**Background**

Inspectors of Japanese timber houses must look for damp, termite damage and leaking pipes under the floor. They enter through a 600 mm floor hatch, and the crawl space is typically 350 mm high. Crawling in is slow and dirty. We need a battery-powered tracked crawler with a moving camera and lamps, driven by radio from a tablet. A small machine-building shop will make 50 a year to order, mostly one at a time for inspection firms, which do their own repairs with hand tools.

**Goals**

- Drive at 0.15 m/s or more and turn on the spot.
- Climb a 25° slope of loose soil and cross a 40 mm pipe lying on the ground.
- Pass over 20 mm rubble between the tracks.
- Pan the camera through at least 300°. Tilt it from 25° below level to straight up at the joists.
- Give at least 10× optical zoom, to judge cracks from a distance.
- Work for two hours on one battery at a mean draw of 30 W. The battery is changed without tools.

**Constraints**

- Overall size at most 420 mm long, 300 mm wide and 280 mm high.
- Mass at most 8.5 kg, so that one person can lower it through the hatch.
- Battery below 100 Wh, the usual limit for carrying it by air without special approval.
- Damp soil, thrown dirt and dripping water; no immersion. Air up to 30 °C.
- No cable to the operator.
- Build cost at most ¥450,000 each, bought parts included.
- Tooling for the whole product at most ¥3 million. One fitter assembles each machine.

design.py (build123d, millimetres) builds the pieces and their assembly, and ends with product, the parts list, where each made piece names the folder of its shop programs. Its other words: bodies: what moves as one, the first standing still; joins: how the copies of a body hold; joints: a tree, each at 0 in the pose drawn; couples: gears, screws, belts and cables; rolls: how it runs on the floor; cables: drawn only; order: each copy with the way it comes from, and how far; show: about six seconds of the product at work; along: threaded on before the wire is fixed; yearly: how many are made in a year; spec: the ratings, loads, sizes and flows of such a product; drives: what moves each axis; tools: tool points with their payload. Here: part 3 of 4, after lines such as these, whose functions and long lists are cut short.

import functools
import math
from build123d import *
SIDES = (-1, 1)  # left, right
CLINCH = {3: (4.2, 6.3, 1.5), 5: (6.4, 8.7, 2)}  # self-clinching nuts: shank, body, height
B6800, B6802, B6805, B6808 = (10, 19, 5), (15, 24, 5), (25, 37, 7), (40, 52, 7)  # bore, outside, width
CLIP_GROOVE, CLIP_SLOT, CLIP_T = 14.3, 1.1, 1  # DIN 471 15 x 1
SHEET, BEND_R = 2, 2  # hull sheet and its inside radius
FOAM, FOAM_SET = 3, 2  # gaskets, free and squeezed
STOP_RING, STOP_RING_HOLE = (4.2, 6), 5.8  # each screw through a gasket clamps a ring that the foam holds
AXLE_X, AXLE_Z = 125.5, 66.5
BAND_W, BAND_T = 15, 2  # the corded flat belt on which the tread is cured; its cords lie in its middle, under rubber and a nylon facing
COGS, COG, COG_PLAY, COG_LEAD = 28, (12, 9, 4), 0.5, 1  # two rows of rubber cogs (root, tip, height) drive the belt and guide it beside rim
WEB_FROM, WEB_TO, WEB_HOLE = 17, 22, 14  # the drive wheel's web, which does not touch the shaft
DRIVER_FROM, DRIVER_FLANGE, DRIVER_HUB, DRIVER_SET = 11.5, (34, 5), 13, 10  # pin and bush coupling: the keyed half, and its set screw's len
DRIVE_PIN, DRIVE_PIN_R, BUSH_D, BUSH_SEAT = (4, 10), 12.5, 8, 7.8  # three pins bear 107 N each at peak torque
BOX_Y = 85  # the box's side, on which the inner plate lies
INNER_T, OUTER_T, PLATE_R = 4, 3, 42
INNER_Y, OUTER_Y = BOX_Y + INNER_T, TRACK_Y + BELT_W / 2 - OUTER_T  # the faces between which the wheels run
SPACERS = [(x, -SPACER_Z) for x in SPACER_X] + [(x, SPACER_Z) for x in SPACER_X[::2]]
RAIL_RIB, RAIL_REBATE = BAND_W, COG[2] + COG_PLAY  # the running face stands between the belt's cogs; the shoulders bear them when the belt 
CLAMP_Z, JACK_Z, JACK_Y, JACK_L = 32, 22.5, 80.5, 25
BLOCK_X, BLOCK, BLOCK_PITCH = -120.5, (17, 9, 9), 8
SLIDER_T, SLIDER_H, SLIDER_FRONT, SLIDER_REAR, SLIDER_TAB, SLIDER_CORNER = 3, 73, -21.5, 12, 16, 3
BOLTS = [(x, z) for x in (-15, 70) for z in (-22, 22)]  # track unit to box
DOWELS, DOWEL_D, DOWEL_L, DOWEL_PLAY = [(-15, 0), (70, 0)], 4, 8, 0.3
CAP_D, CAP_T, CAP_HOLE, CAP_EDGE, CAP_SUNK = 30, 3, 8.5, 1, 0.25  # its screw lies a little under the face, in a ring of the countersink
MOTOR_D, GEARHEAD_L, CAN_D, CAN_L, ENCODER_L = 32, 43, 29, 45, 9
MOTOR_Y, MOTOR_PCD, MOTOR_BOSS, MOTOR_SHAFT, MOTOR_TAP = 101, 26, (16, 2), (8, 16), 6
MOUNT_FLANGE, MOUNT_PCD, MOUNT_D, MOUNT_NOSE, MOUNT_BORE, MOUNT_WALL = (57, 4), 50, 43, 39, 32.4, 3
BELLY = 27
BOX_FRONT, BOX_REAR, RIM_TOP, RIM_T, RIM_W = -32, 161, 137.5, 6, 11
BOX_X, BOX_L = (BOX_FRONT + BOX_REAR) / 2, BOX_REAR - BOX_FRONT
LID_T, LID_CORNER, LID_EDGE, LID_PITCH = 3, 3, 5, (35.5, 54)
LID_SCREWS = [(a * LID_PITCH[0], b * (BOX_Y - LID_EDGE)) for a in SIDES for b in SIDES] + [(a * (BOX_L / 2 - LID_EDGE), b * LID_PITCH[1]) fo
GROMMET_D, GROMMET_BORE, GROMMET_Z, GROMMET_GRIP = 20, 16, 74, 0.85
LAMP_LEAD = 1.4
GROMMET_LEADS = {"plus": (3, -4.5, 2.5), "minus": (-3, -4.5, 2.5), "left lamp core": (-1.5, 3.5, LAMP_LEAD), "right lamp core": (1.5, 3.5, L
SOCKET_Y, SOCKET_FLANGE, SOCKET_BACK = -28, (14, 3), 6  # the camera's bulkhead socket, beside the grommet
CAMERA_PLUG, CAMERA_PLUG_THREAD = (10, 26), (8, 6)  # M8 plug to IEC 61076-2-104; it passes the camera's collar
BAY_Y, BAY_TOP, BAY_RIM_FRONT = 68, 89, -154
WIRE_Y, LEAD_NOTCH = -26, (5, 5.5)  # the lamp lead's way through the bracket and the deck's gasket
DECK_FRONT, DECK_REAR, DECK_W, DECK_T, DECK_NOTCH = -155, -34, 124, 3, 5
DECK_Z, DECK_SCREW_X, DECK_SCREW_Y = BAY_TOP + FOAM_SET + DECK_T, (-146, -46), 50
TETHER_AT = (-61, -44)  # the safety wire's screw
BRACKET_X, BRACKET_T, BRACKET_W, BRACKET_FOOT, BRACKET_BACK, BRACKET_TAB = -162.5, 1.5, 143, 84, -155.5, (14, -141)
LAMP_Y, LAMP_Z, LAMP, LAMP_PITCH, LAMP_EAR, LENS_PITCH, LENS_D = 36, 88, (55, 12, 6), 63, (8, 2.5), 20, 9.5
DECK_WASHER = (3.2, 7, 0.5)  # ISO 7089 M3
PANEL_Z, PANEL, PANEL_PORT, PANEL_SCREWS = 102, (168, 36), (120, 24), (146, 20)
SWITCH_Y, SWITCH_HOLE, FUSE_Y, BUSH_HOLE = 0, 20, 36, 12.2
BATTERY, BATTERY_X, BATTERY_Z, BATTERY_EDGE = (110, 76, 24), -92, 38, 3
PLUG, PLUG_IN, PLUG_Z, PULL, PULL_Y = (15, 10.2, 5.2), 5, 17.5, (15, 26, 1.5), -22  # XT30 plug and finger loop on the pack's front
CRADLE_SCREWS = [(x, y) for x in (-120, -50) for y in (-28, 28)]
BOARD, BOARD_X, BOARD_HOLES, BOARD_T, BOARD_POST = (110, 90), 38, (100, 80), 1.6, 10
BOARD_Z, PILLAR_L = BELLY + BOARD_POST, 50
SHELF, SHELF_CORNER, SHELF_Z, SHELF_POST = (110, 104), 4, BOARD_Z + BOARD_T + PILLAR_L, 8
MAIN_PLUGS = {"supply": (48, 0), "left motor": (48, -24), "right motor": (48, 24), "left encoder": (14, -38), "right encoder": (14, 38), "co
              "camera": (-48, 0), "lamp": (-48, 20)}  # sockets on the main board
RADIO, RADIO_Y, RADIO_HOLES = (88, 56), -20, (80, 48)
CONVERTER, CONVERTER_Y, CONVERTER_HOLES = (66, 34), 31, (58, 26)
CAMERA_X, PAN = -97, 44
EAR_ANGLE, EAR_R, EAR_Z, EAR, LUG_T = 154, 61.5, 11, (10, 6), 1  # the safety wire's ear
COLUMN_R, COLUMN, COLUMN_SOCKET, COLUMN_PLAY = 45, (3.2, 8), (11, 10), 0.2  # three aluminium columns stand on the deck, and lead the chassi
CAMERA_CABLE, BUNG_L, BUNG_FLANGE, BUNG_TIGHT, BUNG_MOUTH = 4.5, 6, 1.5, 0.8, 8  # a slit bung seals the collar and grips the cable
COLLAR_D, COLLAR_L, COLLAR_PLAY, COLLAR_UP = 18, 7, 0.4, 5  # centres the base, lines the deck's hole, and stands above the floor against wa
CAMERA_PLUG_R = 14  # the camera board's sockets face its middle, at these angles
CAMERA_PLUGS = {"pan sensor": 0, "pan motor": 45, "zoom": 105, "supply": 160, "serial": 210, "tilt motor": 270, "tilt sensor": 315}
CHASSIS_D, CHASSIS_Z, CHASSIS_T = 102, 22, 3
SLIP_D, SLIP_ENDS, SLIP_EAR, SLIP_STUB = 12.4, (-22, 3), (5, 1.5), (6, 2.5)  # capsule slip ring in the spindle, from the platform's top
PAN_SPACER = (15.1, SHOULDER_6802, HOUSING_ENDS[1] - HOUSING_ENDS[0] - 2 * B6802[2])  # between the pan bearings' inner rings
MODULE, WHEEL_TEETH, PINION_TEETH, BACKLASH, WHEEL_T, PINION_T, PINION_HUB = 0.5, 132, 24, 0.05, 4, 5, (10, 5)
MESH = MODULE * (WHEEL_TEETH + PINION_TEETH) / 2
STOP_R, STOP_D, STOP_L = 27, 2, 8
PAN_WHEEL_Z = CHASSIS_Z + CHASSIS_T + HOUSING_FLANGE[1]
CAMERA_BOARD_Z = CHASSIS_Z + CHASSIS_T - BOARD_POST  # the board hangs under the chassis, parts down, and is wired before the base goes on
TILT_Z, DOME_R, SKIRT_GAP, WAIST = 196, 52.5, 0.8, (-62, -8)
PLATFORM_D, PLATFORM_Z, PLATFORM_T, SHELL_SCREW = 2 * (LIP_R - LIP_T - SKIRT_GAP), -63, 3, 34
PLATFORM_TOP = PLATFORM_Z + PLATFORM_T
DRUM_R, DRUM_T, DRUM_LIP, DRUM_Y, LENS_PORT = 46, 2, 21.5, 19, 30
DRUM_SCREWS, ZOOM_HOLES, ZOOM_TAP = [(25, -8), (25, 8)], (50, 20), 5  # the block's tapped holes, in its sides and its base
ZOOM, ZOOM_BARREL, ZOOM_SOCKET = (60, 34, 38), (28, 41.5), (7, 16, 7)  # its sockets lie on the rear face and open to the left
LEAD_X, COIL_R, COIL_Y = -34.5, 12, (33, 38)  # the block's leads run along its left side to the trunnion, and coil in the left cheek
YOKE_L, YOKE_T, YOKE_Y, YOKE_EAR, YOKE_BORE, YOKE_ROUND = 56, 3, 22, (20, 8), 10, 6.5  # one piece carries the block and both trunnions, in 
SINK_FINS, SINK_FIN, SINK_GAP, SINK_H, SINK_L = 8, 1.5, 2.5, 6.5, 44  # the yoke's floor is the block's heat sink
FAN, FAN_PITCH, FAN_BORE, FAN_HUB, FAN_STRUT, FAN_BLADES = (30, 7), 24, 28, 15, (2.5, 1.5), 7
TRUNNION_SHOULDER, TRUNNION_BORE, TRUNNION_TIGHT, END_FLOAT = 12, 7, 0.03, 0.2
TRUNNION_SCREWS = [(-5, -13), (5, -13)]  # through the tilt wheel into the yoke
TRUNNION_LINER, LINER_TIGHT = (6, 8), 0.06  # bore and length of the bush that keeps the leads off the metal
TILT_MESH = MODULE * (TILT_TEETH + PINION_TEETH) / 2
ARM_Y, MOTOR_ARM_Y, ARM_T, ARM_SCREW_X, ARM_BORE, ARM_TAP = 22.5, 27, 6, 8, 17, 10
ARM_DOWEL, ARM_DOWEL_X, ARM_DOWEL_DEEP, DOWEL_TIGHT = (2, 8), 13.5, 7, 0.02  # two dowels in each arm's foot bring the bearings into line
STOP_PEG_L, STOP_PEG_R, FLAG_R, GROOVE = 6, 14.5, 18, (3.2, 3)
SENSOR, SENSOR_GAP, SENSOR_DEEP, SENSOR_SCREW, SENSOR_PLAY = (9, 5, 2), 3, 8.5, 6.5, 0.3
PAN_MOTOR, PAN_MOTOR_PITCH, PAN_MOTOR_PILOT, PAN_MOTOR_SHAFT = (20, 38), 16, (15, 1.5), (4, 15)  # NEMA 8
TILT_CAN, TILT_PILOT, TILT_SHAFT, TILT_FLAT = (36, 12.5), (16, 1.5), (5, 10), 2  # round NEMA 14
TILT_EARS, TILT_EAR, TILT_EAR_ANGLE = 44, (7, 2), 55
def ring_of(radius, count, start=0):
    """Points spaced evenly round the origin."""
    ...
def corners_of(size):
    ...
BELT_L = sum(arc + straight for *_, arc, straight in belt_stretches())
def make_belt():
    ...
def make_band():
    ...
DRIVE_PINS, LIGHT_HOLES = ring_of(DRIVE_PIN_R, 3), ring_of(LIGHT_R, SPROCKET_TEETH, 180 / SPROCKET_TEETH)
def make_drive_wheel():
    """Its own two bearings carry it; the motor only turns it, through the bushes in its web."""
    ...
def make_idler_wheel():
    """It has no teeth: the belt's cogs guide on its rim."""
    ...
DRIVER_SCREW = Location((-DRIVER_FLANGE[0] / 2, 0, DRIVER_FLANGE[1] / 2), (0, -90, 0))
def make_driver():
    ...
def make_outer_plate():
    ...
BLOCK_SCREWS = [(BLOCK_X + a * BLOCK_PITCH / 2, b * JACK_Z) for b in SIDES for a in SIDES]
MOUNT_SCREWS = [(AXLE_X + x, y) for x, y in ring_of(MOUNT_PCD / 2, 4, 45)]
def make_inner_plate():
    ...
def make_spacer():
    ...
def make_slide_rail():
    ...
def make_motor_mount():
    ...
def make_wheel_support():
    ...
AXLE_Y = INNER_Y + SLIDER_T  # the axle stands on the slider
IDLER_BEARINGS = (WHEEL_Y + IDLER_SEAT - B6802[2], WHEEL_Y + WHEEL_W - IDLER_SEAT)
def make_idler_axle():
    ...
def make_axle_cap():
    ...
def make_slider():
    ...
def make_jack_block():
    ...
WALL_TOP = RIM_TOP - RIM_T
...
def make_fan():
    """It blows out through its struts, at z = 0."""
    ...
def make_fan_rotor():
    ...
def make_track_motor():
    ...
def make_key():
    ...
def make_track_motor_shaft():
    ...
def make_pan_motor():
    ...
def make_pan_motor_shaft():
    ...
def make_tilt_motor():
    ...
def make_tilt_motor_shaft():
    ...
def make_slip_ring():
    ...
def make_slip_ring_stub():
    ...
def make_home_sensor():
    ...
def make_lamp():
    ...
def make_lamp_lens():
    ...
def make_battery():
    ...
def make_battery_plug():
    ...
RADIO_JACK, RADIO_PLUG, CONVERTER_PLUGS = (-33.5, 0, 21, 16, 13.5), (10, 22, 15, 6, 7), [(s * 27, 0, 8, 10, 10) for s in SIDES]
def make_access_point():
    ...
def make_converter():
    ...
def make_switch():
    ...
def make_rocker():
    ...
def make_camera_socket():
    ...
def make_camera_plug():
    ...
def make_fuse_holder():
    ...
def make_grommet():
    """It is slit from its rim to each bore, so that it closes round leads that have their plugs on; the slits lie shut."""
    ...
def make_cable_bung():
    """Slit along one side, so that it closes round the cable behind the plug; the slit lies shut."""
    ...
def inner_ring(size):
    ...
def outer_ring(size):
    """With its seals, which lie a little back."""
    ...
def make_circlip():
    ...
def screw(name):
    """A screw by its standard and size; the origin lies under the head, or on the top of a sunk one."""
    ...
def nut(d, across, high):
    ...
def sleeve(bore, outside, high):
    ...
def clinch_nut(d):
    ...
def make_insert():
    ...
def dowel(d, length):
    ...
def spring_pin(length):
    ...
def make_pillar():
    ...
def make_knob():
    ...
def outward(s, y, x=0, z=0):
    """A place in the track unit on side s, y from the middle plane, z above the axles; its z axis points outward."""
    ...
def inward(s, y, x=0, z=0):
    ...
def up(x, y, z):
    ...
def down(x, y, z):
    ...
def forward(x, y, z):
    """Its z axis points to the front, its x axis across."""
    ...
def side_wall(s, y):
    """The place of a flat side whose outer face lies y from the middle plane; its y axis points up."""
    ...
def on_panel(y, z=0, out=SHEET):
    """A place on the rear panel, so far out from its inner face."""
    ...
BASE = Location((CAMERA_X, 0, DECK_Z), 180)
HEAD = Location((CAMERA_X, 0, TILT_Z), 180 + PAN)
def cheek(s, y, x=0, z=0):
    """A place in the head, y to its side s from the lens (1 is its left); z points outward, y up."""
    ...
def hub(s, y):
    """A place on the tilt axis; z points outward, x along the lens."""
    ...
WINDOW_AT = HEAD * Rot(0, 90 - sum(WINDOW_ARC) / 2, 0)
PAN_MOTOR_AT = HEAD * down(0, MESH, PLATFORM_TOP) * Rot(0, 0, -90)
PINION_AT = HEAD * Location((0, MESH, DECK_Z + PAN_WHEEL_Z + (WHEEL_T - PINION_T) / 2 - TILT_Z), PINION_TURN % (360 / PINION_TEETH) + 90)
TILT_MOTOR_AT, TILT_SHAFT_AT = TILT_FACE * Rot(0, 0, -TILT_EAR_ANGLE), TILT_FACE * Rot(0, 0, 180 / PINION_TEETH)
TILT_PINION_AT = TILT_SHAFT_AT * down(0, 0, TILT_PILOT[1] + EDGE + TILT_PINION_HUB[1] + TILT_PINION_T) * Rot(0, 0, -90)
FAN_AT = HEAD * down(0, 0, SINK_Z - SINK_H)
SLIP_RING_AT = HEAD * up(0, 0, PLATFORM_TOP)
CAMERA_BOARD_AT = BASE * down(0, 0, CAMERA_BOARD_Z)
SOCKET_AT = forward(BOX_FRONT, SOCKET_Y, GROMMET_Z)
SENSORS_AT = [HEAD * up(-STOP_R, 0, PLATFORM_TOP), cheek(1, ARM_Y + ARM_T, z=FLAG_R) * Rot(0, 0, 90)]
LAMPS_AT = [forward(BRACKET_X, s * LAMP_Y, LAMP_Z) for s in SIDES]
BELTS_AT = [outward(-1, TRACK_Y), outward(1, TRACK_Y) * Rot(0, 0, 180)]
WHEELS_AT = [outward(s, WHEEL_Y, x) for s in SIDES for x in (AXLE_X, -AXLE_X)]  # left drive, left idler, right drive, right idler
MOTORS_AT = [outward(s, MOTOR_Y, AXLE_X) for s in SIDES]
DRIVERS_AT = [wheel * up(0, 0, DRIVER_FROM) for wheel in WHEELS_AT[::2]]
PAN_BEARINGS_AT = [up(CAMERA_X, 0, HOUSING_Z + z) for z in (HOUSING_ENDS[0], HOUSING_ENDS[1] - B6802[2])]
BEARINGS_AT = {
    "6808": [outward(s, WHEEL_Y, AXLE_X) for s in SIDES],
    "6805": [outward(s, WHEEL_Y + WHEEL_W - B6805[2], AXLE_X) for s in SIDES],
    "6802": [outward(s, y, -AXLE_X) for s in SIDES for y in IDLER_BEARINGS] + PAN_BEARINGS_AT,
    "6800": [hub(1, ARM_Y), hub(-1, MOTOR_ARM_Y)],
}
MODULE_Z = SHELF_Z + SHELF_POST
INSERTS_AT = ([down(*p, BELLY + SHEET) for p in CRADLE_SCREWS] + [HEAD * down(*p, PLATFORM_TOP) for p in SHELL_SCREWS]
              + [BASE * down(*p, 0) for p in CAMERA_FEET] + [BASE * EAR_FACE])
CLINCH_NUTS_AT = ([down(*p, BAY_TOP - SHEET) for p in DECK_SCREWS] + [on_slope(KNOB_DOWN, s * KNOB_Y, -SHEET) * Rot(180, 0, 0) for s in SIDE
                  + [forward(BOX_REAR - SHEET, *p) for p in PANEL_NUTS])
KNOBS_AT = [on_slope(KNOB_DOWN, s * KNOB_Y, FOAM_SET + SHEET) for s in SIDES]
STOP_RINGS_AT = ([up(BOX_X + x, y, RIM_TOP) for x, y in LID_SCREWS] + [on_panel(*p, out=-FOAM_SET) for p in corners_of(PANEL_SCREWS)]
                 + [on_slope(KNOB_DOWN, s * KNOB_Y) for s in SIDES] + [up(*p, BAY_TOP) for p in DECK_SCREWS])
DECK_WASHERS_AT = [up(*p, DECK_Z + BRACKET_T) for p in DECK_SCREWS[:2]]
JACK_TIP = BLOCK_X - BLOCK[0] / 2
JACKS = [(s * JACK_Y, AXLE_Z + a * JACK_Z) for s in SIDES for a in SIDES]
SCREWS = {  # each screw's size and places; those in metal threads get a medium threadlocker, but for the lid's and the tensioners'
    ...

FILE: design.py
    "Motor screw": ("ISO10642 M3x8", [at * up(*p, MOUNT_WALL) for at in MOTORS_AT for p in ring_of(MOTOR_PCD / 2, 4, 45)]),
    "Mount screw": ("ISO4762 M3x8", [inward(s, BOX_Y - MOUNT_FLANGE[1], *p) for s in SIDES for p in MOUNT_SCREWS]),
    "Block screw": ("ISO10642 M3x12", [inward(s, BOX_Y - BLOCK[2], *p) for s in SIDES for p in BLOCK_SCREWS]),
    "Clamp screw": ("ISO4762 M4x8", [inward(s, BOX_Y - 0.8, -AXLE_X, CLAMP_Z) for s in SIDES]),
    "Clamp bolt": ("ISO4017 M4x8", [inward(s, BOX_Y - 0.8, -AXLE_X, -CLAMP_Z) for s in SIDES]),  # only a spanner fits beside the bay
    "Jack screw": (f"ISO4762 M4x{JACK_L}", [forward(JACK_TIP - JACK_L, *p) for p in JACKS]),
    "Axle screw": ("ISO7380 M6x12", [inward(s, INNER_Y, -AXLE_X) for s in SIDES]),
    "Cap screw": ("ISO10642 M6x12", [outward(s, OUTER_Y + OUTER_T + CAP_T - CAP_SUNK, -AXLE_X) for s in SIDES]),
    "Track bolt": ("ISO4762 M5x8", [inward(s, BOX_Y - SHEET, *p) for s in SIDES for p in BOLTS]),
    "Lid screw": ("ISO7380 M4x10", [up(BOX_X + x, y, RIM_TOP + FOAM_SET + LID_T) for x, y in LID_SCREWS]),
    "Deck screw": ("ISO4762 M3x12", [at * up(0, 0, DECK_WASHER[2]) for at in DECK_WASHERS_AT] + [up(*p, DECK_Z) for p in DECK_SCREWS[2:]]),
    "Lamp screw": ("ISO4762 M3x5", [forward(BRACKET_X - LAMP_EAR[1], y, LAMP_Z) for y in LAMP_SCREWS]),  # three turns in stainless steel hold five times what the lamp's ear bears
    "Panel screw": ("ISO7380 M3x8", [on_panel(*p) for p in corners_of(PANEL_SCREWS)]),
    "Cradle screw": ("ISO7380 M3x6", [down(*p, BELLY) for p in CRADLE_SCREWS]),
    "Shelf screw": ("ISO7380 M3x6", [up(*p, SHELF_Z + SHEET) for p in BOARD_POSTS]),
    "Module screw": ("ISO7380 M3x6", [up(BOARD_X + x, y, MODULE_Z + BOARD_T) for x, y in MODULE_POSTS]),
    "Foot screw": ("ISO7380 M3x8", [BASE * down(*p, -DECK_T) for p in CAMERA_FEET]),
    "Wire screw": ("ISO7380 M3x4", [BASE * EAR_FACE * Pos(0, 0, LUG_T), up(*TETHER_AT, DECK_Z + LUG_T)]),
    "Base screw": ("ISO7380 M3x30", [BASE * down(*p, -DECK_T) for p in COLUMNS]),
    "Board screw": ("ISO7380 M3x6", [CAMERA_BOARD_AT * up(*p, BOARD_T) for p in CAMERA_POSTS]),
    "Housing screw": ("ISO7380 M3x12", [BASE * up(*p, PAN_WHEEL_Z + WHEEL_T) for p in HOUSING_SCREWS]),
    "Spindle screw": ("ISO7380 M3x6", [HEAD * up(*p, PLATFORM_TOP) for p in SPINDLE_SCREWS]),
    "Shell screw": ("ISO7380 M3x8", [HEAD * down(*p, PLATFORM_Z) for p in SHELL_SCREWS]),
    "Arm screw": ("ISO10642 M3x10", [HEAD * down(*p, PLATFORM_Z) for p in ARM_SCREWS]),
    "Pan motor screw": ("ISO7045 M2x5", [HEAD * down(*p, PLATFORM_Z) for p in PAN_MOTOR_SCREWS]),
    "Tilt motor screw": ("ISO7380 M3x6", [cheek(-1, MOTOR_ARM_Y + ARM_T + TILT_EAR[1], *p) for p in TILT_EAR_HOLES]),
    "Sensor screw": ("ISO7045 M2x5", [at * up(0, SENSOR_SCREW, SENSOR[2]) for at in SENSORS_AT]),
    "Trunnion screw": ("ISO10642 M3x8", [hub(-1, YOKE_Y + WHEEL_T) * Pos(*p) for p in TRUNNION_SCREWS]),
    "Zoom screw": ("ISO7045 M2x6", [HEAD * down(*p, SINK_Z) for p in corners_of(ZOOM_HOLES)]),
    "Drum screw": ("ISO7045 M2x6", [hub(s, DRUM_Y) * Pos(*p) for s in SIDES for p in DRUM_SCREWS]),
    "Fan screw": ("ISO7380 M3x16", [HEAD * down(*p, SINK_Z - SINK_H - FAN[1]) for p in FAN_SCREWS]),
    "Pinion screw": ("ISO4026 M3x3", [PINION_AT * PINION_SCREW]),
    "Tilt set screw": ("ISO4026 M3x3", [TILT_PINION_AT * TILT_PINION_SCREW]),
    "Driver screw": (f"ISO4026 M3x{DRIVER_SET}", [at * DRIVER_SCREW * up(0, 0, DRIVER_SET - (DRIVER_FLANGE[0] - MOTOR_SHAFT[0]) / 2) for at in DRIVERS_AT]),
    "Slip ring screw": ("ISO7045 M2x4", [SLIP_RING_AT * up(*p, SLIP_EAR[1]) for p in SLIP_SCREWS]),
}


def placed(shape, places):
    return [place * shape for place in places]


def screws(name):
    return placed(screw(SCREWS[name][0]), SCREWS[name][1])


if __name__ == "__main__":
    assembly = Compound(children=[
        Location() * make_box(),  # Box-1
        *placed(make_box_side(), [side_wall(s, BOX_Y) for s in SIDES]),  # Box side
        up(BOX_X, 0, WALL_TOP) * make_rim(),  # Rim-1
        Location() * make_bay(),  # Bay-1
        *placed(make_bay_side(), [side_wall(s, BAY_Y) for s in SIDES]),  # Bay side
        up(0, 0, BAY_TOP - SHEET) * make_bay_rim(),  # Bay rim-1
        up(BOX_X, 0, RIM_TOP + FOAM_SET - FOAM) * make_lid_gasket(),  # Lid gasket-1
        up(BOX_X, 0, RIM_TOP + FOAM_SET) * make_lid(),  # Lid-1
        Location() * make_hatch_gasket(),  # Hatch gasket-1
        Location() * make_hatch(),  # Hatch-1
        *placed(make_knob(), KNOBS_AT),  # Knob
        up(0, 0, BAY_TOP + FOAM_SET - FOAM) * make_deck_gasket(),  # Deck gasket-1
        up(0, 0, DECK_Z - DECK_T) * make_deck(),  # Deck-1
        down(CAMERA_X, 0, DECK_Z - DECK_T) * make_collar_seal(),  # Collar seal-1
        Location() * make_lamp_bracket(),  # Lamp bracket-1
        *placed(sleeve(*DECK_WASHER), DECK_WASHERS_AT),  # Deck washer
        *placed(make_lamp(), LAMPS_AT),  # Lamp
        *placed(make_lamp_lens(), [at * up(k * LENS_PITCH, 0, LAMP[2] - 1) for at in LAMPS_AT for k in (-1, 0, 1)]),  # Lamp lens
        on_panel(0, out=-FOAM) * make_panel_gasket(),  # Panel gasket-1
        *placed(sleeve(*STOP_RING, FOAM_SET), STOP_RINGS_AT),  # Stop ring

        *placed(make_port_seal(), [inward(s, BOX_Y - SHEET, AXLE_X) for s in SIDES]),  # Port seal
        on_panel(0, out=0) * make_rear_panel(),  # Rear panel-1
        on_panel(SWITCH_Y) * make_switch(),  # Main switch-1
        on_panel(SWITCH_Y) * make_rocker(),  # Rocker-1
        on_panel(FUSE_Y) * make_fuse_holder(),  # Fuse holder-1
        SOCKET_AT * make_camera_socket(),  # Camera socket-1
        SOCKET_AT * up(0, 0, SOCKET_FLANGE[1]) * make_camera_plug(),  # Camera plug-1
        *placed(nut(12, 14, 2), [on_panel(FUSE_Y, out=-2), SOCKET_AT * up(0, 0, -SHEET - 2)]),  # Panel nut
        *placed(clinch_nut(3), CLINCH_NUTS_AT),  # Clinch nut
        forward(BOX_FRONT, 0, GROMMET_Z) * make_grommet(),  # Grommet-1
        Location() * make_battery_cradle(),  # Battery cradle-1
        up(BATTERY_X, 0, BATTERY_Z) * make_battery(),  # Battery-1
        up(BATTERY_X - BATTERY[0] / 2 + PLUG_IN, 0, BATTERY_Z + PLUG_Z) * make_battery_plug(),  # Battery plug-1
        *placed(sleeve(3, CLINCH[3][0], BOARD_POST), [up(*p, BELLY) for p in BOARD_POSTS] + [BASE * down(*p, CHASSIS_Z + CHASSIS_T) for p in CAMERA_POSTS]),  # Board post
        up(BOARD_X, 0, BOARD_Z) * make_main_board(),  # Main board-1
        *placed(make_pillar(), [up(*p, BOARD_Z + BOARD_T) for p in BOARD_POSTS]),  # Pillar
        up(BOARD_X, 0, SHELF_Z) * make_shelf(),  # Shelf-1
        *placed(sleeve(3, CLINCH[3][0], SHELF_POST), [up(BOARD_X + x, y, SHELF_Z) for x, y in MODULE_POSTS]),  # Shelf post
        up(BOARD_X, RADIO_Y, MODULE_Z) * make_access_point(),  # Access point-1
        up(BOARD_X, CONVERTER_Y, MODULE_Z) * make_converter(),  # Converter-1
        *placed(make_belt(), BELTS_AT),  # Belt
        *placed(make_band(), BELTS_AT),  # Band
        *placed(make_outer_plate(), [outward(-1, OUTER_Y), inward(1, OUTER_Y + OUTER_T)]),  # Outer plate
        *placed(make_inner_plate(), [outward(s, BOX_Y) for s in SIDES]),  # Inner plate
        *placed(clinch_nut(5), [outward(s, INNER_Y, *p) for s in SIDES for p in BOLTS]),  # Track nut
        *placed(dowel(DOWEL_D, DOWEL_L), [inward(s, INNER_Y, *p) for s in SIDES for p in DOWELS]),  # Dowel
        *placed(make_spacer(), [outward(s, INNER_Y, *p) for s in SIDES for p in SPACERS]),  # Spacer
        *placed(make_slide_rail(), [at(s, (INNER_Y + OUTER_Y) / 2) for s in SIDES for at in (outward, inward)]),  # Slide rail
        *placed(make_motor_mount(), [outward(s, BOX_Y, AXLE_X) for s in SIDES]),  # Motor mount
        *placed(make_track_motor(), MOTORS_AT),  # Track motor
        *placed(make_track_motor_shaft(), MOTORS_AT),  # Track motor shaft
        *placed(make_key(), MOTORS_AT),  # Key
        *placed(make_driver(), DRIVERS_AT),  # Driver
        *placed(dowel(*DRIVE_PIN), [at * Pos(*p) for at in DRIVERS_AT for p in DRIVE_PINS]),  # Drive pin
        *placed(sleeve(DRIVE_PIN[0], BUSH_D, WEB_TO - WEB_FROM), [at * up(*p, WEB_FROM) for at in WHEELS_AT[::2] for p in DRIVE_PINS]),  # Drive bush
        *placed(make_drive_wheel(), WHEELS_AT[::2]),  # Drive wheel
        *placed(make_idler_wheel(), WHEELS_AT[1::2]),  # Idler wheel
        *placed(make_wheel_support(), [inward(s, OUTER_Y, AXLE_X) for s in SIDES]),  # Wheel support
        *placed(make_idler_axle(), [outward(s, AXLE_Y, -AXLE_X) for s in SIDES]),  # Idler axle
        *placed(make_axle_cap(), [outward(s, OUTER_Y + OUTER_T, -AXLE_X) for s in SIDES]),  # Axle cap
        *placed(make_slider(), [outward(s, INNER_Y, -AXLE_X) for s in SIDES]),  # Slider
        *placed(make_jack_block(), [inward(s, BOX_Y, BLOCK_X, a * JACK_Z) for s in SIDES for a in SIDES]),  # Jack block
        *placed(nut(4, 7, 3.2), [forward(SLIDER_FRONT + SLIDER_T + 3.2 - AXLE_X, *p) for p in JACKS]),  # Jack nut
        *placed(sleeve(4.3, 9, 0.8), [inward(s, BOX_Y, -AXLE_X, a * CLAMP_Z) for s in SIDES for a in SIDES]),  # Clamp washer
        *placed(make_circlip(), [outward(s, IDLER_BEARINGS[0] - CLIP_T, -AXLE_X) for s in SIDES] + [PAN_BEARINGS_AT[0] * Pos(0, 0, -CLIP_T)]),  # Circlip
        PAN_BEARINGS_AT[0] * Pos(0, 0, B6802[2]) * sleeve(*PAN_SPACER),  # Bearing spacer-1
        *placed(inner_ring(B6808), BEARINGS_AT["6808"]),  # Inner ring 6808
        *placed(outer_ring(B6808), BEARINGS_AT["6808"]),  # Outer ring 6808
        *placed(inner_ring(B6805), BEARINGS_AT["6805"]),  # Inner ring 6805
        *placed(outer_ring(B6805), BEARINGS_AT["6805"]),  # Outer ring 6805
        *placed(inner_ring(B6802), BEARINGS_AT["6802"]),  # Inner ring 6802
        *placed(outer_ring(B6802), BEARINGS_AT["6802"]),  # Outer ring 6802
        *placed(inner_ring(B6800), BEARINGS_AT["6800"]),  # Inner ring 6800
        *placed(outer_ring(B6800), BEARINGS_AT["6800"]),  # Outer ring 6800
        BASE * make_camera_base(),  # Camera base-1
        *placed(sleeve(*COLUMN, CHASSIS_Z), [BASE * Pos(*p) for p in COLUMNS]),  # Column
        BASE * up(0, 0, -COLLAR_L) * make_cable_bung(),  # Cable bung-1
        *placed(make_wire_lug(), [BASE * EAR_FACE, up(*TETHER_AT, DECK_Z)]),  # Wire lug
        *placed(make_insert(), INSERTS_AT),  # Insert
        CAMERA_BOARD_AT * make_camera_board(),  # Camera board-1
        BASE * up(0, 0, CHASSIS_Z) * make_chassis(),  # Chassis-1
        BASE * up(0, 0, CHASSIS_Z + CHASSIS_T) * make_pan_housing(),  # Pan housing-1
        BASE * up(0, 0, PAN_WHEEL_Z) * make_pan_wheel(),  # Pan wheel-1
        *placed(spring_pin(STOP_L), [BASE * up(-STOP_R, 0, PAN_WHEEL_Z), HEAD * down(STOP_R, 0, PLATFORM_TOP)]),  # Stop pin
        HEAD * up(0, 0, PLATFORM_Z) * make_pan_spindle(),  # Pan spindle-1
        SLIP_RING_AT * make_slip_ring(),  # Slip ring-1
        SLIP_RING_AT * make_slip_ring_stub(),  # Slip ring stub-1
        HEAD * up(0, 0, PLATFORM_Z) * make_platform(),  # Platform-1
        PAN_MOTOR_AT * make_pan_motor(),  # Pan motor-1
        PAN_MOTOR_AT * make_pan_motor_shaft(),  # Pan motor shaft-1
        PINION_AT * make_pan_pinion(),  # Pan pinion-1
        cheek(1, ARM_Y) * make_tilt_arm(),  # Tilt arm-1
        cheek(-1, MOTOR_ARM_Y) * make_motor_arm(),  # Motor arm-1
        *placed(dowel(*ARM_DOWEL), [HEAD * up(*p, PLATFORM_Z) for p in ARM_DOWELS]),  # Arm dowel
        TILT_MOTOR_AT * make_tilt_motor(),  # Tilt motor-1
        TILT_SHAFT_AT * make_tilt_motor_shaft(),  # Tilt motor shaft-1
        *placed(make_home_sensor(), SENSORS_AT),  # Home sensor
        TILT_PINION_AT * make_tilt_pinion(),  # Tilt pinion-1
        HEAD * make_yoke(),  # Yoke-1
        cheek(1, YOKE_Y - YOKE_T, *STOP_PEG) * spring_pin(STOP_PEG_L),  # Tilt stop pin-1
        FAN_AT * make_fan(),  # Fan-1
        FAN_AT * make_fan_rotor(),  # Fan rotor-1
        hub(-1, YOKE_Y) * make_drive_trunnion(),  # Drive trunnion-1
        hub(1, YOKE_Y) * make_hollow_trunnion(),  # Hollow trunnion-1
        hub(1, ARM_Y + ARM_T - TRUNNION_LINER[1]) * sleeve(TRUNNION_LINER[0], TRUNNION_BORE + LINER_TIGHT, TRUNNION_LINER[1]),  # Trunnion liner-1
        HEAD * make_left_drum(),  # Left drum-1
        HEAD * make_right_drum(),  # Right drum-1
        HEAD * make_zoom_block(),  # Zoom block-1
        HEAD * make_zoom_lens(),  # Zoom lens-1
        HEAD * make_front_shell(),  # Front shell-1
        HEAD * make_rear_shell(),  # Rear shell-1
        WINDOW_AT * make_window(),  # Window-1
        *placed(make_side_cover(), [HEAD, HEAD * Rot(0, 0, 180)]),  # Side cover
        *screws("Plate screw"),  # Plate screw
        *screws("Spacer screw"),  # Spacer screw
        *screws("Motor screw"),  # Motor screw
        *screws("Mount screw"),  # Mount screw
        *screws("Block screw"),  # Block screw
        *screws("Clamp screw"),  # Clamp screw
        *screws("Clamp bolt"),  # Clamp bolt
        *screws("Jack screw"),  # Jack screw
        *screws("Axle screw"),  # Axle screw
        *screws("Cap screw"),  # Cap screw
        *screws("Track bolt"),  # Track bolt
        *screws("Lid screw"),  # Lid screw
        *screws("Deck screw"),  # Deck screw
        *screws("Lamp screw"),  # Lamp screw
        *screws("Panel screw"),  # Panel screw
        *screws("Cradle screw"),  # Cradle screw
        *screws("Shelf screw"),  # Shelf screw
        *screws("Module screw"),  # Module screw
        *screws("Foot screw"),  # Foot screw
        *screws("Wire screw"),  # Wire screw
        *screws("Base screw"),  # Base screw
        *screws("Board screw"),  # Board screw
        *screws("Housing screw"),  # Housing screw
        *screws("Spindle screw"),  # Spindle screw
        *screws("Shell screw"),  # Shell screw
        *screws("Arm screw"),  # Arm screw
        *screws("Pan motor screw"),  # Pan motor screw
        *screws("Tilt motor screw"),  # Tilt motor screw
        *screws("Sensor screw"),  # Sensor screw
        *screws("Trunnion screw"),  # Trunnion screw
        *screws("Zoom screw"),  # Zoom screw
        *screws("Drum screw"),  # Drum screw
        *screws("Fan screw"),  # Fan screw
        *screws("Pinion screw"),  # Pinion screw
        *screws("Tilt set screw"),  # Tilt set screw
        *screws("Driver screw"),  # Driver screw
        *screws("Slip ring screw"),  # Slip ring screw
    ])

# ---------------------------------------------------------------- product

UP, DOWN, FRONT, REAR = (0, 0, 1), (0, 0, -1), (-1, 0, 0), (1, 0, 0)
HAND = {-1: "left", 1: "right"}


def each(name, count, first=1):
    return [f"{name}-{k}" for k in range(first, first + count)]


def of_side(name, s, count=1):
    """The copies on side s of a piece that has so many on each side."""
    return each(name, count, 1 + count * (s > 0))


def one(name, s):
    return of_side(name, s)[0]


def point(place, *at):
    return [round(v, 2) for v in (place * Pos(*at)).position]


def way(place, *along):
    return [round(v, 4) for v in (place * Pos(*along or UP)).position - place.position]


def put(copies, side=None, travel=40):
    step = {"put": [copies] if isinstance(copies, str) else copies}
    return {**step, "from": list(side), "travel": travel} if side else step


def by_path(copies, *moves):
    return {"put": copies, "path": [list(move) for move in moves]}


def driven(name, s=None, count=None, first=1):
    """The step that drives screws of one name and direction: all, those on side s, or some from the first on."""
    places = SCREWS[name][1]
    count = count or len(places) // (2 if s else 1)
    first += count * (s == 1)
    return put(each(name, count, first), way(places[first - 1]), int(SCREWS[name][0].split("x")[1]) + 1)


def group(name, *steps):
    return {"group": name, "steps": list(steps)}


def rings(size, number):
    return [f"Inner ring {size}-{number}", f"Outer ring {size}-{number}"]


def track_steps(s):
    out, inside, n, hand = (0, s, 0), (0, -s, 0), 1 + (s > 0), HAND[s]
    return [
        group(f"{hand} drive wheel", put(one("Drive wheel", s)), put(of_side("Drive bush", s, 3), inside), put(rings(6808, n), inside), put(rings(6805, n), out)),
        group(f"{hand} idler", put(one("Idler wheel", s)), put(rings(6802, 2 * n - 1), inside), put(rings(6802, 2 * n), out), put(one("Idler axle", s), out), put(one("Circlip", s), inside)),
        group(f"{hand} driver", put(one("Driver", s)), put(of_side("Drive pin", s, 3), out)),
        group(f"{hand} motor", put([one("Track motor", s), one("Track motor shaft", s)]), put(one("Key", s), REAR), put(one("Motor mount", s), out), driven("Motor screw", s),
              put(f"@{hand} driver", out), put(one("Driver screw", s), FRONT, DRIVER_FLANGE[0] / 2)),
        group(f"{hand} belt", put(one("Band", s)), {"put": [one("Belt", s)], "in_place": "poured"}),
        group(f"{hand} track", put(one("Inner plate", s)), put(of_side("Track nut", s, len(BOLTS)), out), put(of_side("Dowel", s, len(DOWELS)), inside),
              put(of_side("Jack block", s, 2), inside), driven("Block screw", s), put(f"@{hand} motor", inside), driven("Mount screw", s), put(f"@{hand} drive wheel", out),
              put(one("Slider", s), out), put(of_side("Clamp washer", s, 2), inside), driven("Clamp screw", s), driven("Clamp bolt", s),
              put(of_side("Jack nut", s, 2), inside), driven("Jack screw", s),
              # The limp belt is laid round the drive wheel while nothing else stands inside it; for a change, spacers, rails and idler come out first
              {"put": [f"@{hand} belt"], "in_place": "wound"},
              # With the slider drawn back, idler and rails enter the wide middle of the loop and move out between the cogs; the spacers then pin the rails
              by_path([f"@{hand} idler"], (AXLE_X - 1.5 * BELT_L / COGS, 0, 0), (0, 50 * s, 0)), driven("Axle screw", s),
              *[by_path([rail], (0, 0, a * s * RAIL_REBATE), (0, 50 * s, 0)) for rail, a in zip(of_side("Slide rail", s, 2), (1, -1))],
              put(of_side("Spacer", s, len(SPACERS)), out), driven("Spacer screw", s),
              # The jack screws take out the belt's slack and one turn more, about 50 N a run; the axle's outer end is drawn square in its slot, then cap and slider are clamped
              put(one("Wheel support", s), out), put(one("Outer plate", s), out), driven("Plate screw", s), put(one("Axle cap", s), out), driven("Cap screw", s)),
    ]


def camera_steps():
    left, right, ahead, behind = way(HEAD, 0, 1, 0), way(HEAD, 0, -1, 0), way(HEAD * Rot(0, -15, 0), 1, 0, 0), way(HEAD, -1, 0, 0)
    return [
        group("left arm", put("Tilt arm-1"), put(each("Arm dowel", 2, 3), DOWN), put(rings(6800, 1), right), put("Home sensor-2", left), driven("Sensor screw", 1)),
        group("right arm", put("Motor arm-1"), put(each("Arm dowel", 2), DOWN), put(rings(6800, 2), left)),
        group("tilt motor", put(["Tilt motor-1", "Tilt motor shaft-1"]), put("Tilt pinion-1", left), driven("Tilt set screw")),
        # The zoom block's and the fan's leads are plugged in before the drum goes on; their free ends pass the hollow trunnion
        group("tilt unit", put("Yoke-1"), put("Hollow trunnion-1", left), put("Trunnion liner-1", left), put("Tilt stop pin-1", left), put(["Zoom block-1", "Zoom lens-1"], UP), driven("Zoom screw"),
              put(["Fan-1", "Fan rotor-1"], DOWN), driven("Fan screw"), put("Left drum-1", left), put("Right drum-1", right), *[driven("Drum screw", s) for s in SIDES],
              put("Drive trunnion-1", right), driven("Trunnion screw"), put("@right arm", right), put("@left arm", left), put("@tilt motor", right), driven("Tilt motor screw")),
        group("front shell", put("Front shell-1"), put(each("Insert", 2, 5), DOWN), put("Window-1", way(WINDOW_AT, *DOWN), 70)),
        group("rear shell", put("Rear shell-1"), put(each("Insert", 2, 7), DOWN)),
        group("head", put("Platform-1"), put("Stop pin-2", DOWN), put("Pan spindle-1", DOWN), driven("Spindle screw"), put(["Slip ring-1", "Slip ring stub-1"], UP), driven("Slip ring screw"),
              put("Home sensor-1", UP), driven("Sensor screw", -1), put(["Pan motor-1", "Pan motor shaft-1"], UP), driven("Pan motor screw"), put("Pan pinion-1", DOWN), driven("Pinion screw"),
              put("@tilt unit", UP, 70), driven("Arm screw"),
              put("@front shell", ahead, 70), put("@rear shell", behind, 70), driven("Shell screw"), put("Side cover-1", left), put("Side cover-2", right)),
        group("camera base", put("Camera base-1"), put(each("Insert", 3, 9), DOWN), put("Insert-12", way(BASE * EAR_FACE)), put("Wire lug-1", way(BASE * EAR_FACE)), driven("Wire screw", -1)),
        group("chassis", put("Chassis-1"), put(each("Board post", 3, 5), UP)),
        # The board's sockets are plugged in the open; the cable then goes ahead through the base's collar, and the columns get heat paste on both ends
        group("camera", put("Pan housing-1"), put(rings(6802, 5), DOWN), put("Bearing spacer-1", UP), put(rings(6802, 6), UP), put("@chassis", DOWN), put("Pan wheel-1", UP), put("Stop pin-1", UP), driven("Housing screw"),
              put("@head", UP), put("Circlip-3", DOWN), put("Camera board-1", DOWN), driven("Board screw")),
        group("deck", put("Deck-1"), put("Collar seal-1", DOWN), put("Wire lug-2", UP), driven("Wire screw", 1), put("@camera base", UP), driven("Foot screw"),
              put(each("Column", 3), UP, 50), put("@camera", UP), driven("Base screw"), put("Cable bung-1", DOWN)),
    ]


def hull_steps():
    slope = way(on_slope(0))
    return [
        group("cradle", put("Battery cradle-1"), put(each("Insert", 4), DOWN)),
        group("shelf", put("Shelf-1"), put(each("Shelf post", 8), DOWN), put(["Access point-1", "Converter-1"], UP), driven("Module screw")),
        group("rear panel", put("Rear panel-1"), put(["Main switch-1", "Rocker-1"], REAR), put("Fuse holder-1", REAR), put("Panel nut-1", FRONT)),
        group("lamp bar", put("Lamp bracket-1"), *[put([one("Lamp", s), *of_side("Lamp lens", s, 3)], FRONT) for s in SIDES], driven("Lamp screw")),
        group("hatch", put("Hatch-1"), put("Hatch gasket-1", REAR), put(each("Stop ring", 2, 15), [-v for v in slope], 10)),
        group("bay rim", put("Bay rim-1"), put(each("Clinch nut", 4), DOWN)),
        group("bay", put("Bay-1"), put(each("Clinch nut", 2, 5), [-v for v in slope], 5), *[put(one("Bay side", s), (0, s, 0)) for s in SIDES], put("@bay rim", UP)),
        put("Box-1"), *[put(one("Box side", s), (0, s, 0)) for s in SIDES], put("Rim-1", UP), put("@bay", FRONT), put(each("Clinch nut", 4, 7), FRONT, 5),
        put(each("Board post", 4), DOWN), by_path(["@cradle"], (-9, 0, 9), (0, 0, 70)), driven("Cradle screw"), put("Grommet-1", REAR, 10), *[put(one("Port seal", s), (0, -s, 0), 10) for s in SIDES],
        by_path(["Camera socket-1"], (-20, 0, 0), (0, 0, 30)), put("Panel nut-2", REAR, 10),
        *[step for s in SIDES for step in (put(f"@{HAND[s]} track", (0, s, 0), 100), by_path(of_side("Track bolt", s, len(BOLTS)), (0, -20 * s, 0), (0, 0, 110)))],
        put("Main board-1", UP, 110), put(each("Pillar", 4), UP, 110), put("Panel gasket-1", REAR), put(each("Stop ring", 4, 11), REAR), put("@rear panel", REAR), driven("Panel screw"),
        put("Deck gasket-1", UP), put(each("Stop ring", 4, 17), UP), by_path(["Camera plug-1"], (-15, 0, 0), (0, 0, 30)), put("@deck", UP), put("@lamp bar", FRONT), put(each("Deck washer", 2), UP, 10), driven("Deck screw"),
        # The shelf covers the main board only once all its sockets are plugged
        put("@shelf", UP, 60), driven("Shelf screw"), put("Battery-1", FRONT, 130), put("Battery plug-1", FRONT), put("@hatch", slope), put(each("Knob", 2), slope, 10),
        put("Lid gasket-1", UP), put(each("Stop ring", len(LID_SCREWS)), UP), put("Lid-1", UP), driven("Lid screw"),
    ]


def on(body, place, *corners):
    """Corners of a cable that lie on a body, given in the coordinates of a place."""
    return [(body, (place * Pos(*c)).position) for c in corners]


def in_hull(*corners):
    return on("hull", Location(), *corners)


def lead(d, colour, corners):
    """A cable along its corners, each rounded to a little over three diameters, or to a radius of its own."""
    ways = [(b[1] - a[1]).normalized() for a, b in zip(corners, corners[1:])]
    through = [(*corners[0], ways[0])]
    for (body, p, *radius), a, b in zip(corners[1:], ways, ways[1:]):
        back = max([3.2 * d, *radius]) * math.tan(math.radians(a.get_angle(b)) / 2)
        through += [(body, p - a * back, a), (body, p + b * back, b)] if back > 0.5 else [(body, p, (a + b).normalized())]
    through.append((*corners[-1], ways[-1]))
    return {"d": d, "finish": f"{colour} plastic", "through": [[body, [round(v, 2) for v in p], [round(v, 3) for v in t]] for body, p, t in through]}


def from_main(name, rise, aside=0):
    """Up from a socket of the main board."""
    x, y = MAIN_PLUGS[name]
    return in_hull((BOARD_X + x, y + aside, BOARD_Z + BOARD_T), (BOARD_X + x, y + aside, rise))


def through_grommet(name, back=12, ahead=12):
    y, z, _ = GROMMET_LEADS[name]
    return in_hull((BOX_FRONT + back, y, GROMMET_Z + z), (BOX_FRONT - ahead, y, GROMMET_Z + z))


def from_socket(y, z):
    """A flying lead of the camera's socket, inside the box."""
    return in_hull((BOX_FRONT + SOCKET_BACK, SOCKET_Y + y, GROMMET_Z + z), (BOX_FRONT + SOCKET_BACK + 6.5, SOCKET_Y + y, GROMMET_Z + z))


def from_battery(y):
    """From the plug, with a bow that lets it be drawn and laid aside."""
    z = GROMMET_Z + GROMMET_LEADS["plus"][1]
    return in_hull((BATTERY_PLUG, y, BATTERY_Z + PLUG_Z + PLUG[2] / 2), (BATTERY_PLUG, y, z), (-105, 30 + y, z))


def to_camera_board(name, z):
    """Along the pan axis from that height above the deck, and out to a socket of the camera board."""
    start, mouth = (ring_of(r, 1, -CAMERA_PLUGS[name])[0] for r in (1.6, CAMERA_PLUG_R))
    level = CAMERA_BOARD_Z - BOARD_T - 2.5
    return on("hull", BASE, (*start, z), (*start, level), (*mouth, level))


def in_head(*corners):
    return on("head", HEAD, *corners)


def from_slip_ring(angle):
    start, = ring_of(4, 1, angle)
    return in_head((*start, PLATFORM_TOP + SLIP_ENDS[1]), (*start, LEAD_LEVEL))


def zoom_lead(s):
    """From the block's socket through the trunnion, into a coil of one and a half turns that winds and unwinds with the tilt."""
    z, r, wall, (near, far) = -0.8 * s, COIL_R + s, DRUM_Y - DRUM_T / 2, COIL_Y
    turns = [(-r, r), (-r, -r), (r, -r), (r, r), (-r, r)]
    coil = [(*in_head((x, near + (far - near) * (k + 1) / len(turns), up_))[0], r - 0.5) for k, (x, up_) in enumerate(turns)]
    return (on("drum", HEAD, (LEAD_X, ZOOM_SOCKET[1] / 2, z), (LEAD_X, wall, z), (0, wall, z)) + in_head((0, near, z), (r, near, z), (r, near, r)) + coil
            + in_head((-r, far, -8), (-20 - s, 35, LEAD_LEVEL), (-20 - s, 16 - 2 * s, LEAD_LEVEL)))


PANEL_X = BOX_REAR + FOAM_SET + SHEET
FUSE_TAB, SWITCH_TAB = PANEL_X - 28, PANEL_X - 22
MODULE_TOP, BATTERY_PLUG = MODULE_Z + BOARD_T, BATTERY_X - BATTERY[0] / 2 - 7
CONVERTER_OUT, CONVERTER_IN = (BOARD_X + x for x, *_ in CONVERTER_PLUGS)
CONVERTER_TOP, RADIO_TOP = MODULE_TOP + CONVERTER_PLUGS[0][4], MODULE_TOP + RADIO_PLUG[4]
RADIO_AT = (BOARD_X + RADIO_PLUG[0], RADIO_Y + RADIO_PLUG[1])
LEAD_LEVEL = PLATFORM_TOP + 8.5  # the head's leads pass under the drum
STUB_END, CABLE_END = TILT_Z + PLATFORM_TOP + SLIP_ENDS[0] - SLIP_STUB[1] - DECK_Z, 1  # above the deck: the slip ring's fixed end, and where the camera's cable fans out

def hull_cables():
    jack, slit = (BOARD_X + RADIO_JACK[0] - RADIO_JACK[2] / 2, RADIO_Y, MODULE_TOP + 7), BAY_TOP + FOAM_SET / 2
    wall = BOX_FRONT + SOCKET_BACK + 6.5
    cables = [
        lead(2.5, "red", from_battery(2.5) + through_grommet("plus")[::-1] + in_hull((99, 12, 78), (106, FUSE_Y + 3, PANEL_Z), (FUSE_TAB, FUSE_Y + 3, PANEL_Z))),
        lead(2.5, "black", from_battery(-2.5) + through_grommet("minus")[::-1] + from_main("supply", 69, -2)[::-1]),
        lead(2.5, "red", in_hull((FUSE_TAB, FUSE_Y - 3, PANEL_Z), (FUSE_TAB - 10, FUSE_Y - 3, PANEL_Z), (FUSE_TAB - 10, 3.5, PANEL_Z), (SWITCH_TAB, 3.5, PANEL_Z))),
        lead(2.5, "red", from_main("supply", 74, 2) + in_hull((102, -3.5, 80), (106, -3.5, PANEL_Z), (SWITCH_TAB, -3.5, PANEL_Z))),
        lead(3, "black", from_main("converter", 70) + in_hull((CONVERTER_IN, 60, 76), (CONVERTER_IN, 60, 122), (CONVERTER_IN, CONVERTER_Y, 122), (CONVERTER_IN, CONVERTER_Y, CONVERTER_TOP))),
        lead(2.5, "black", in_hull((CONVERTER_OUT, CONVERTER_Y - 2, CONVERTER_TOP), (CONVERTER_OUT, CONVERTER_Y - 2, 120), (RADIO_AT[0] - 4, RADIO_AT[1], 120), (RADIO_AT[0] - 4, RADIO_AT[1], RADIO_TOP))),
        lead(2, "grey", from_main("radio", 70) + in_hull((RADIO_AT[0] + 4, -58, 76), (RADIO_AT[0] + 4, -58, 116), (RADIO_AT[0] + 4, RADIO_AT[1], 116), (RADIO_AT[0] + 4, RADIO_AT[1], RADIO_TOP))),
        lead(2, "black", from_socket(1.5, 1) + in_hull((wall, 20, 120), (CONVERTER_OUT, CONVERTER_Y + 2, 120), (CONVERTER_OUT, CONVERTER_Y + 2, CONVERTER_TOP))),
        lead(2, "blue", from_socket(-1.5, 1) + in_hull((wall, *jack[1:]), jack)),
        lead(2, "grey", from_socket(0, -1.5) + from_main("camera", 58)[::-1]),
        # The camera's cable lies in a loop, so that the deck lifts off far enough to reach its plug
        lead(CAMERA_CABLE, "black", in_hull(*[(x, y, GROMMET_Z) for x, y in ((BOX_FRONT - SOCKET_FLANGE[1] - CAMERA_PLUG[1], SOCKET_Y), (-132, SOCKET_Y), (-132, 30), (-56, 30), (-56, 0), (CAMERA_X, 0))],
                                   (CAMERA_X, 0, DECK_Z + CABLE_END))),
    ]
    for s in SIDES:
        end, link = s * (MOTOR_Y - GEARHEAD_L - CAN_L - ENCODER_L / 2), (BRACKET_X - LAMP[2] / 2 + s, LAMP_Y - LAMP[0] / 2, LAMP_Z + LAMP[1] / 2 - 1.5)
        core = WIRE_Y + s * LAMP_LEAD / 2
        cables += [
            lead(LAMP_LEAD, "white", from_main("lamp", GROMMET_Z + 3.5, 1.25 * s) + through_grommet(f"{HAND[s]} lamp core", 8, 8)
                 + in_hull((-70, -12 + s, 82), (-122, core, 82), (-137, core, slit), (DECK_FRONT - 1.5, core, slit), (BRACKET_X, core, LAMP_Z))),
            lead(3, "black", from_main(f"{HAND[s]} motor", AXLE_Z - 3) + in_hull((AXLE_X - 24, end, AXLE_Z - 3), (AXLE_X - MOTOR_D / 2, end, AXLE_Z - 3))),
            lead(2.5, "grey", from_main(f"{HAND[s]} encoder", AXLE_Z + 3) + in_hull((AXLE_X - 26, end, AXLE_Z + 3), (AXLE_X - MOTOR_D / 2, end, AXLE_Z + 3))),
            lead(LAMP_LEAD, "white", in_hull((link[0], -link[1], link[2]), (link[0], 0, link[2] + 2), link)),  # from one lamp to the other
        ]
    ear = BASE * EAR_FACE * Pos(0, -EAR[0] / 2, LUG_T / 2)  # the safety wire is silver-soldered to its two lugs
    return cables + [{"d": 0.8, "finish": "stainless steel", "through": [["hull", point(ear, 0, 0, 0), DOWN], ["hull", [TETHER_AT[0] + EAR[0] / 2 - 0.5, TETHER_AT[1], DECK_Z + LUG_T / 2], FRONT]]}]


def base_cables():
    """The slip ring's short fixed leads are plugged in all round, and keep its stub from turning."""
    return [
        lead(1.5, "blue", on("hull", BASE, (0, 0, CABLE_END), (0, 0, STUB_END))),
        lead(1.5, "black", to_camera_board("supply", CABLE_END)), lead(1.5, "grey", to_camera_board("serial", CABLE_END)), lead(1.5, "black", to_camera_board("zoom", STUB_END)),
        *[lead(1.5, "grey", to_camera_board(name, STUB_END)) for name in ("pan motor", "tilt motor", "pan sensor", "tilt sensor")],
    ]


def head_cables():
    low, motor, fan = LEAD_LEVEL, -MOTOR_ARM_Y - ARM_T - TILT_CAN[1] / 2, SINK_Z - SINK_H - FAN[1] / 2
    return [
        lead(1.5, "blue", zoom_lead(-1) + from_slip_ring(105)[::-1]),
        lead(1.5, "black", zoom_lead(1) + from_slip_ring(130)[::-1]),
        lead(1.5, "grey", from_slip_ring(25) + in_head((24, 10, low), (24, MESH, low + 6), (PAN_MOTOR[0] / 2, MESH, low + 6))),
        lead(1.5, "grey", from_slip_ring(220) + in_head((-22, -18, low), (-26, motor, low), (-26, motor, -TILT_MESH), (-TILT_CAN[0] / 2, motor, -TILT_MESH))),
        *[lead(1, colour, on("drum", HEAD, (LEAD_X + s, ZOOM_SOCKET[1] / 2, -2.5), (LEAD_X + s, 13, -2.5), (LEAD_X + s, 13, -19), (-23, 6 + 2 * s, fan), (-FAN[0] / 2, 6 + 2 * s, fan)))
          for s, colour in zip(SIDES, ("red", "black"))],
        lead(1.5, "grey", from_slip_ring(185) + in_head((-STOP_R, 0, low), (-STOP_R, 0, PLATFORM_TOP + SENSOR[2]))),
        lead(1.5, "grey", from_slip_ring(157) + in_head((-26, 11, low), (-26, 32, low), (-22, 36, 6), (0, 38, FLAG_R), (0, ARM_Y + ARM_T + SENSOR[2], FLAG_R))),
    ]


def made(name, material, finish, **more):
    return {name: {"folder": name.lower().replace(" ", "_"), "material": material, "finish": finish, **more}}


def bought(name, sold_as, finish=None, material=None, grams=None, **more):
    return {name: {"bought": sold_as, **{k: v for k, v in (("finish", finish), ("material", material), ("grams", grams)) if v}, **more}}


def thread(male, d, pitch, start, end):
    return {"male": male, "d": d, "pitch": pitch, "from": list(start), "to": list(end)}


BAR, PLATE, STAINLESS, FREE_STAINLESS, NYLON = "aluminium 6061-T6", "aluminium 5052-H32", "stainless steel 304", "stainless steel 303", "PA12"
WHITE, SILVER, BLACK = "#ecebe4 paint", "#b9bbb8 metallic paint", "#161616 anodised aluminium"
TRACK_MOTOR, PAN_STEPPER = "planetary gear motor 32 mm, 12 V, 111:1, 42 rpm, 2.1 N m, 1.6 A, with encoder", "hybrid stepper motor, size 20 (NEMA 8) x 38, 10 ohms, 0.6 A, 0.04 N m"
TILT_STEPPER, SWITCH = "round hybrid stepper motor, size 36 (NEMA 14) x 12.5, 0.9 degrees, 17 ohms, 0.5 A, 0.07 N m", "snap-in rocker switch for a 20 mm hole, dust-tight, 10 A 30 V"
ZOOM_BLOCK, LAMP_MODULE = "network zoom camera block 18x, 12 V 4 W, cooled through its metal base, for up to 60 C", "LED module, three lenses, 10 to 18 V 1.2 W"
SLIP_RING = "capsule slip ring 12.4 x 25 with flange, 18 ways of 2 A, four of them for 100 Mbit Ethernet"
AXIAL_FAN = "axial fan 30 x 30 x 7, 12 V 0.6 W, 5 m3/h, ball bearings"

PIECES = {
    **made("Box", PLATE, WHITE), **made("Rim", PLATE, WHITE), **made("Bay", PLATE, WHITE), **made("Hatch", PLATE, WHITE), **made("Rear panel", PLATE, WHITE),
    **made("Box side", PLATE, WHITE), **made("Bay side", PLATE, WHITE), **made("Bay rim", PLATE, WHITE), **made("Deck gasket", "foam", "black foam"), **made("Collar seal", "foam", "black foam"),
    **made("Lid", "ABS", "#f4f2ec plastic"), **made("Lid gasket", "foam", "black foam"), **made("Hatch gasket", "foam", "black foam"), **made("Panel gasket", "foam", "black foam"),
    **made("Port seal", "foam", "black foam"), **made("Window", "PC", "#141414 smoked clear plastic"),
    **made("Deck", PLATE, BLACK), **made("Lamp bracket", STAINLESS, "stainless steel"), **made("Shelf", PLATE, "aluminium"), **made("Battery cradle", NYLON, "white plastic"),
    **made("Main board", "FR4", "green plastic"), **made("Camera board", "FR4", "green plastic"),
    **made("Belt", "rubber", "black rubber"), **made("Outer plate", PLATE, "#d2d0c8 anodised aluminium"), **made("Inner plate", PLATE, "aluminium"),
    **made("Spacer", BAR, "aluminium"), **made("Slide rail", "HDPE", "black plastic"), **made("Motor mount", BAR, "aluminium"), **made("Drive wheel", BAR, BLACK), **made("Idler wheel", BAR, BLACK),
    **made("Wheel support", BAR, "aluminium"), **made("Idler axle", FREE_STAINLESS, "stainless steel"), **made("Axle cap", FREE_STAINLESS, "stainless steel"),
    **made("Slider", STAINLESS, "stainless steel"), **made("Jack block", BAR, "aluminium"), **made("Driver", FREE_STAINLESS, "stainless steel"),
    **made("Camera base", NYLON, SILVER), **made("Front shell", NYLON, SILVER), **made("Rear shell", NYLON, SILVER), **made("Side cover", NYLON, SILVER),
    **made("Left drum", NYLON, "black paint"), **made("Right drum", NYLON, "black paint"), **made("Wire lug", STAINLESS, "stainless steel"),
    **made("Chassis", PLATE, "aluminium"), **made("Platform", PLATE, "aluminium"), **made("Tilt arm", BAR, "aluminium"), **made("Motor arm", BAR, "aluminium"),
    **made("Pan housing", BAR, "aluminium"), **made("Pan spindle", BAR, "aluminium"), **made("Yoke", BAR, BLACK), **made("Tilt pinion", "brass C360", "brass"),
    **made("Drive trunnion", BAR, "anodised aluminium"), **made("Hollow trunnion", BAR, "aluminium"), **made("Pan wheel", BAR, "anodised aluminium"), **made("Pan pinion", "brass C360", "brass"),
    **bought("Band", f"endless flat belt {BAND_W} x {BAND_T} x {BELT_L:.0f}, wound polyester cord in rubber with a nylon facing, 300 N at 1% stretch, breaks at 3 kN", "black rubber", "rubber", 28),
    **bought("Drive pin", "grooved pin 4 x 10, half-length grooves, steel, ISO 8745", "steel", "mild steel", 1), **bought("Drive bush", "polyurethane rubber coupling bush 4 x 8 x 5, 90 Shore A", "orange rubber", "rubber", 0.2),
    **bought("Slip ring", SLIP_RING, "black plastic", "PC", 5), **bought("Slip ring stub", SLIP_RING, "black plastic", "PC", 2),
    **bought("Track motor", TRACK_MOTOR, "zinc steel", "steel", 364, threads=[thread(False, 3, 0.5, (*p, 0), (*p, -MOTOR_TAP)) for p in ring_of(MOTOR_PCD / 2, 4, 45)]),
    **bought("Track motor shaft", TRACK_MOTOR, "steel", "steel", 16), **bought("Key", "round-ended key 2 x 2 x 12, DIN 6885 A", "steel", "steel C45", 0.4),
    **bought("Pan motor", PAN_STEPPER, "black paint", "steel", 83, threads=[thread(False, 2, 0.4, (*p, 0), (*p, -2.5)) for p in corners_of((PAN_MOTOR_PITCH, PAN_MOTOR_PITCH))]),
    **bought("Pan motor shaft", PAN_STEPPER, "steel", "steel", 1.8), **bought("Tilt motor", TILT_STEPPER, "black paint", "steel", 52), **bought("Tilt motor shaft", TILT_STEPPER, "steel", "steel", 3),
    **bought("Zoom block", ZOOM_BLOCK, "black plastic", "PC", 116, threads=[thread(False, 2, 0.4, point(at, 0, 0, 0), point(at, 0, 0, -ZOOM_TAP)) for at in ZOOM_TAPS]),
    **bought("Fan", AXIAL_FAN, "black plastic", "PBT-GF30", 3.5), **bought("Fan rotor", AXIAL_FAN, "dark grey plastic", "PBT-GF30", 2.5),
    **bought("Zoom lens", ZOOM_BLOCK, "#2a1c2c glass", "glass", 4),
    **bought("Home sensor", "slotted optical sensor, gap 3, 5 V 20 mA", "black plastic", "PC", 0.6),
    **bought("Lamp", LAMP_MODULE, "white plastic", "ABS", 7), **bought("Lamp lens", LAMP_MODULE, "clear", "acrylic", 0.1),
    **bought("Battery", "lithium-ion pack of four 21700 cells, 14.4 V 5 Ah 72 Wh, 10 A, with protection, XT30 socket and finger loop", "blue plastic", "PVC", 320),
    **bought("Battery plug", "XT30 angled plug, 15 A", "yellow plastic", "pa6", 1.6),
    **bought("Access point", "wireless access point module with Ethernet and 5 V serial port, 12 V 3 W", "green plastic", "FR4", 48),
    **bought("Converter", "buck-boost converter module, 9 to 18 V in, 12 V 2 A out", "blue plastic", "FR4", 32),
    **bought("Main switch", SWITCH, "black plastic", "pa6", 4.1), **bought("Rocker", SWITCH, "black plastic", "pc", 1.6),
    **bought("Fuse holder", "panel fuse holder M12, dust-tight, with slow fuse 5 x 20, 6.3 A", "black plastic", "pa6", 6, threads=[thread(True, 12, 1, (0, 0, -12), (0, 0, 0))]),
    **bought("Camera socket", "bulkhead socket M8, 8 ways, 30 V 1.5 A, sealed, M12 x 1 mount, with flying leads", "nickel", "brass", 7,
             threads=[thread(True, 12, 1, (0, 0, -SOCKET_BACK), (0, 0, 0)), thread(False, 8, 1, (0, 0, SOCKET_FLANGE[1]), (0, 0, SOCKET_FLANGE[1] - CAMERA_PLUG_THREAD[1] - 1))]),
    **bought("Camera plug", "moulded plug M8, 8 ways, 30 V 1.5 A, with coupling screw and screened cable", "black plastic", "pa6", 5, threads=[thread(True, 8, 1, (0, 0, 0), (0, 0, -CAMERA_PLUG_THREAD[1]))]),
    **bought("Panel nut", "thin panel nut M12x1, hexagon 14, 2 thick, brass", "nickel", "brass", 1.1, threads=[thread(False, 12, 1, (0, 0, 0), (0, 0, 2))]),
    **bought("Grommet", "split rubber grommet for three leads, for a 20 mm hole, 2 mm panel", "black rubber", "rubber", 2),
    **bought("Knob", "thumb screw M3 x 8, nylon head 10.5 x 6", "white plastic", "steel", 1.2, threads=[thread(True, 3, 0.5, (0, 0, 0), (0, 0, -8))]),
    **bought("Pillar", "hexagon pillar M3 x 50 with a stud of 6, brass", "brass", "brass", 11.1,
             threads=[thread(True, 3, 0.5, (0, 0, -0.75), (0, 0, -6)), thread(False, 3, 0.5, (0, 0, PILLAR_L), (0, 0, PILLAR_L - 6))]),
    **bought("Dowel", "grooved pin 4 x 8, steel, ISO 8740", "steel", "mild steel", 0.8),
    **bought("Stop pin", "slotted spring pin 2 x 8, heavy, ISO 8752", "blackened spring steel", "spring steel", 0.12),
    **bought("Tilt stop pin", "slotted spring pin 2 x 6, heavy, ISO 8752", "blackened spring steel", "spring steel", 0.09), **bought("Arm dowel", "ISO2338 2x8"),
    **bought("Column", "aluminium round spacer M3 x 22, plain, outside 8", "aluminium", "aluminium", 2.5),
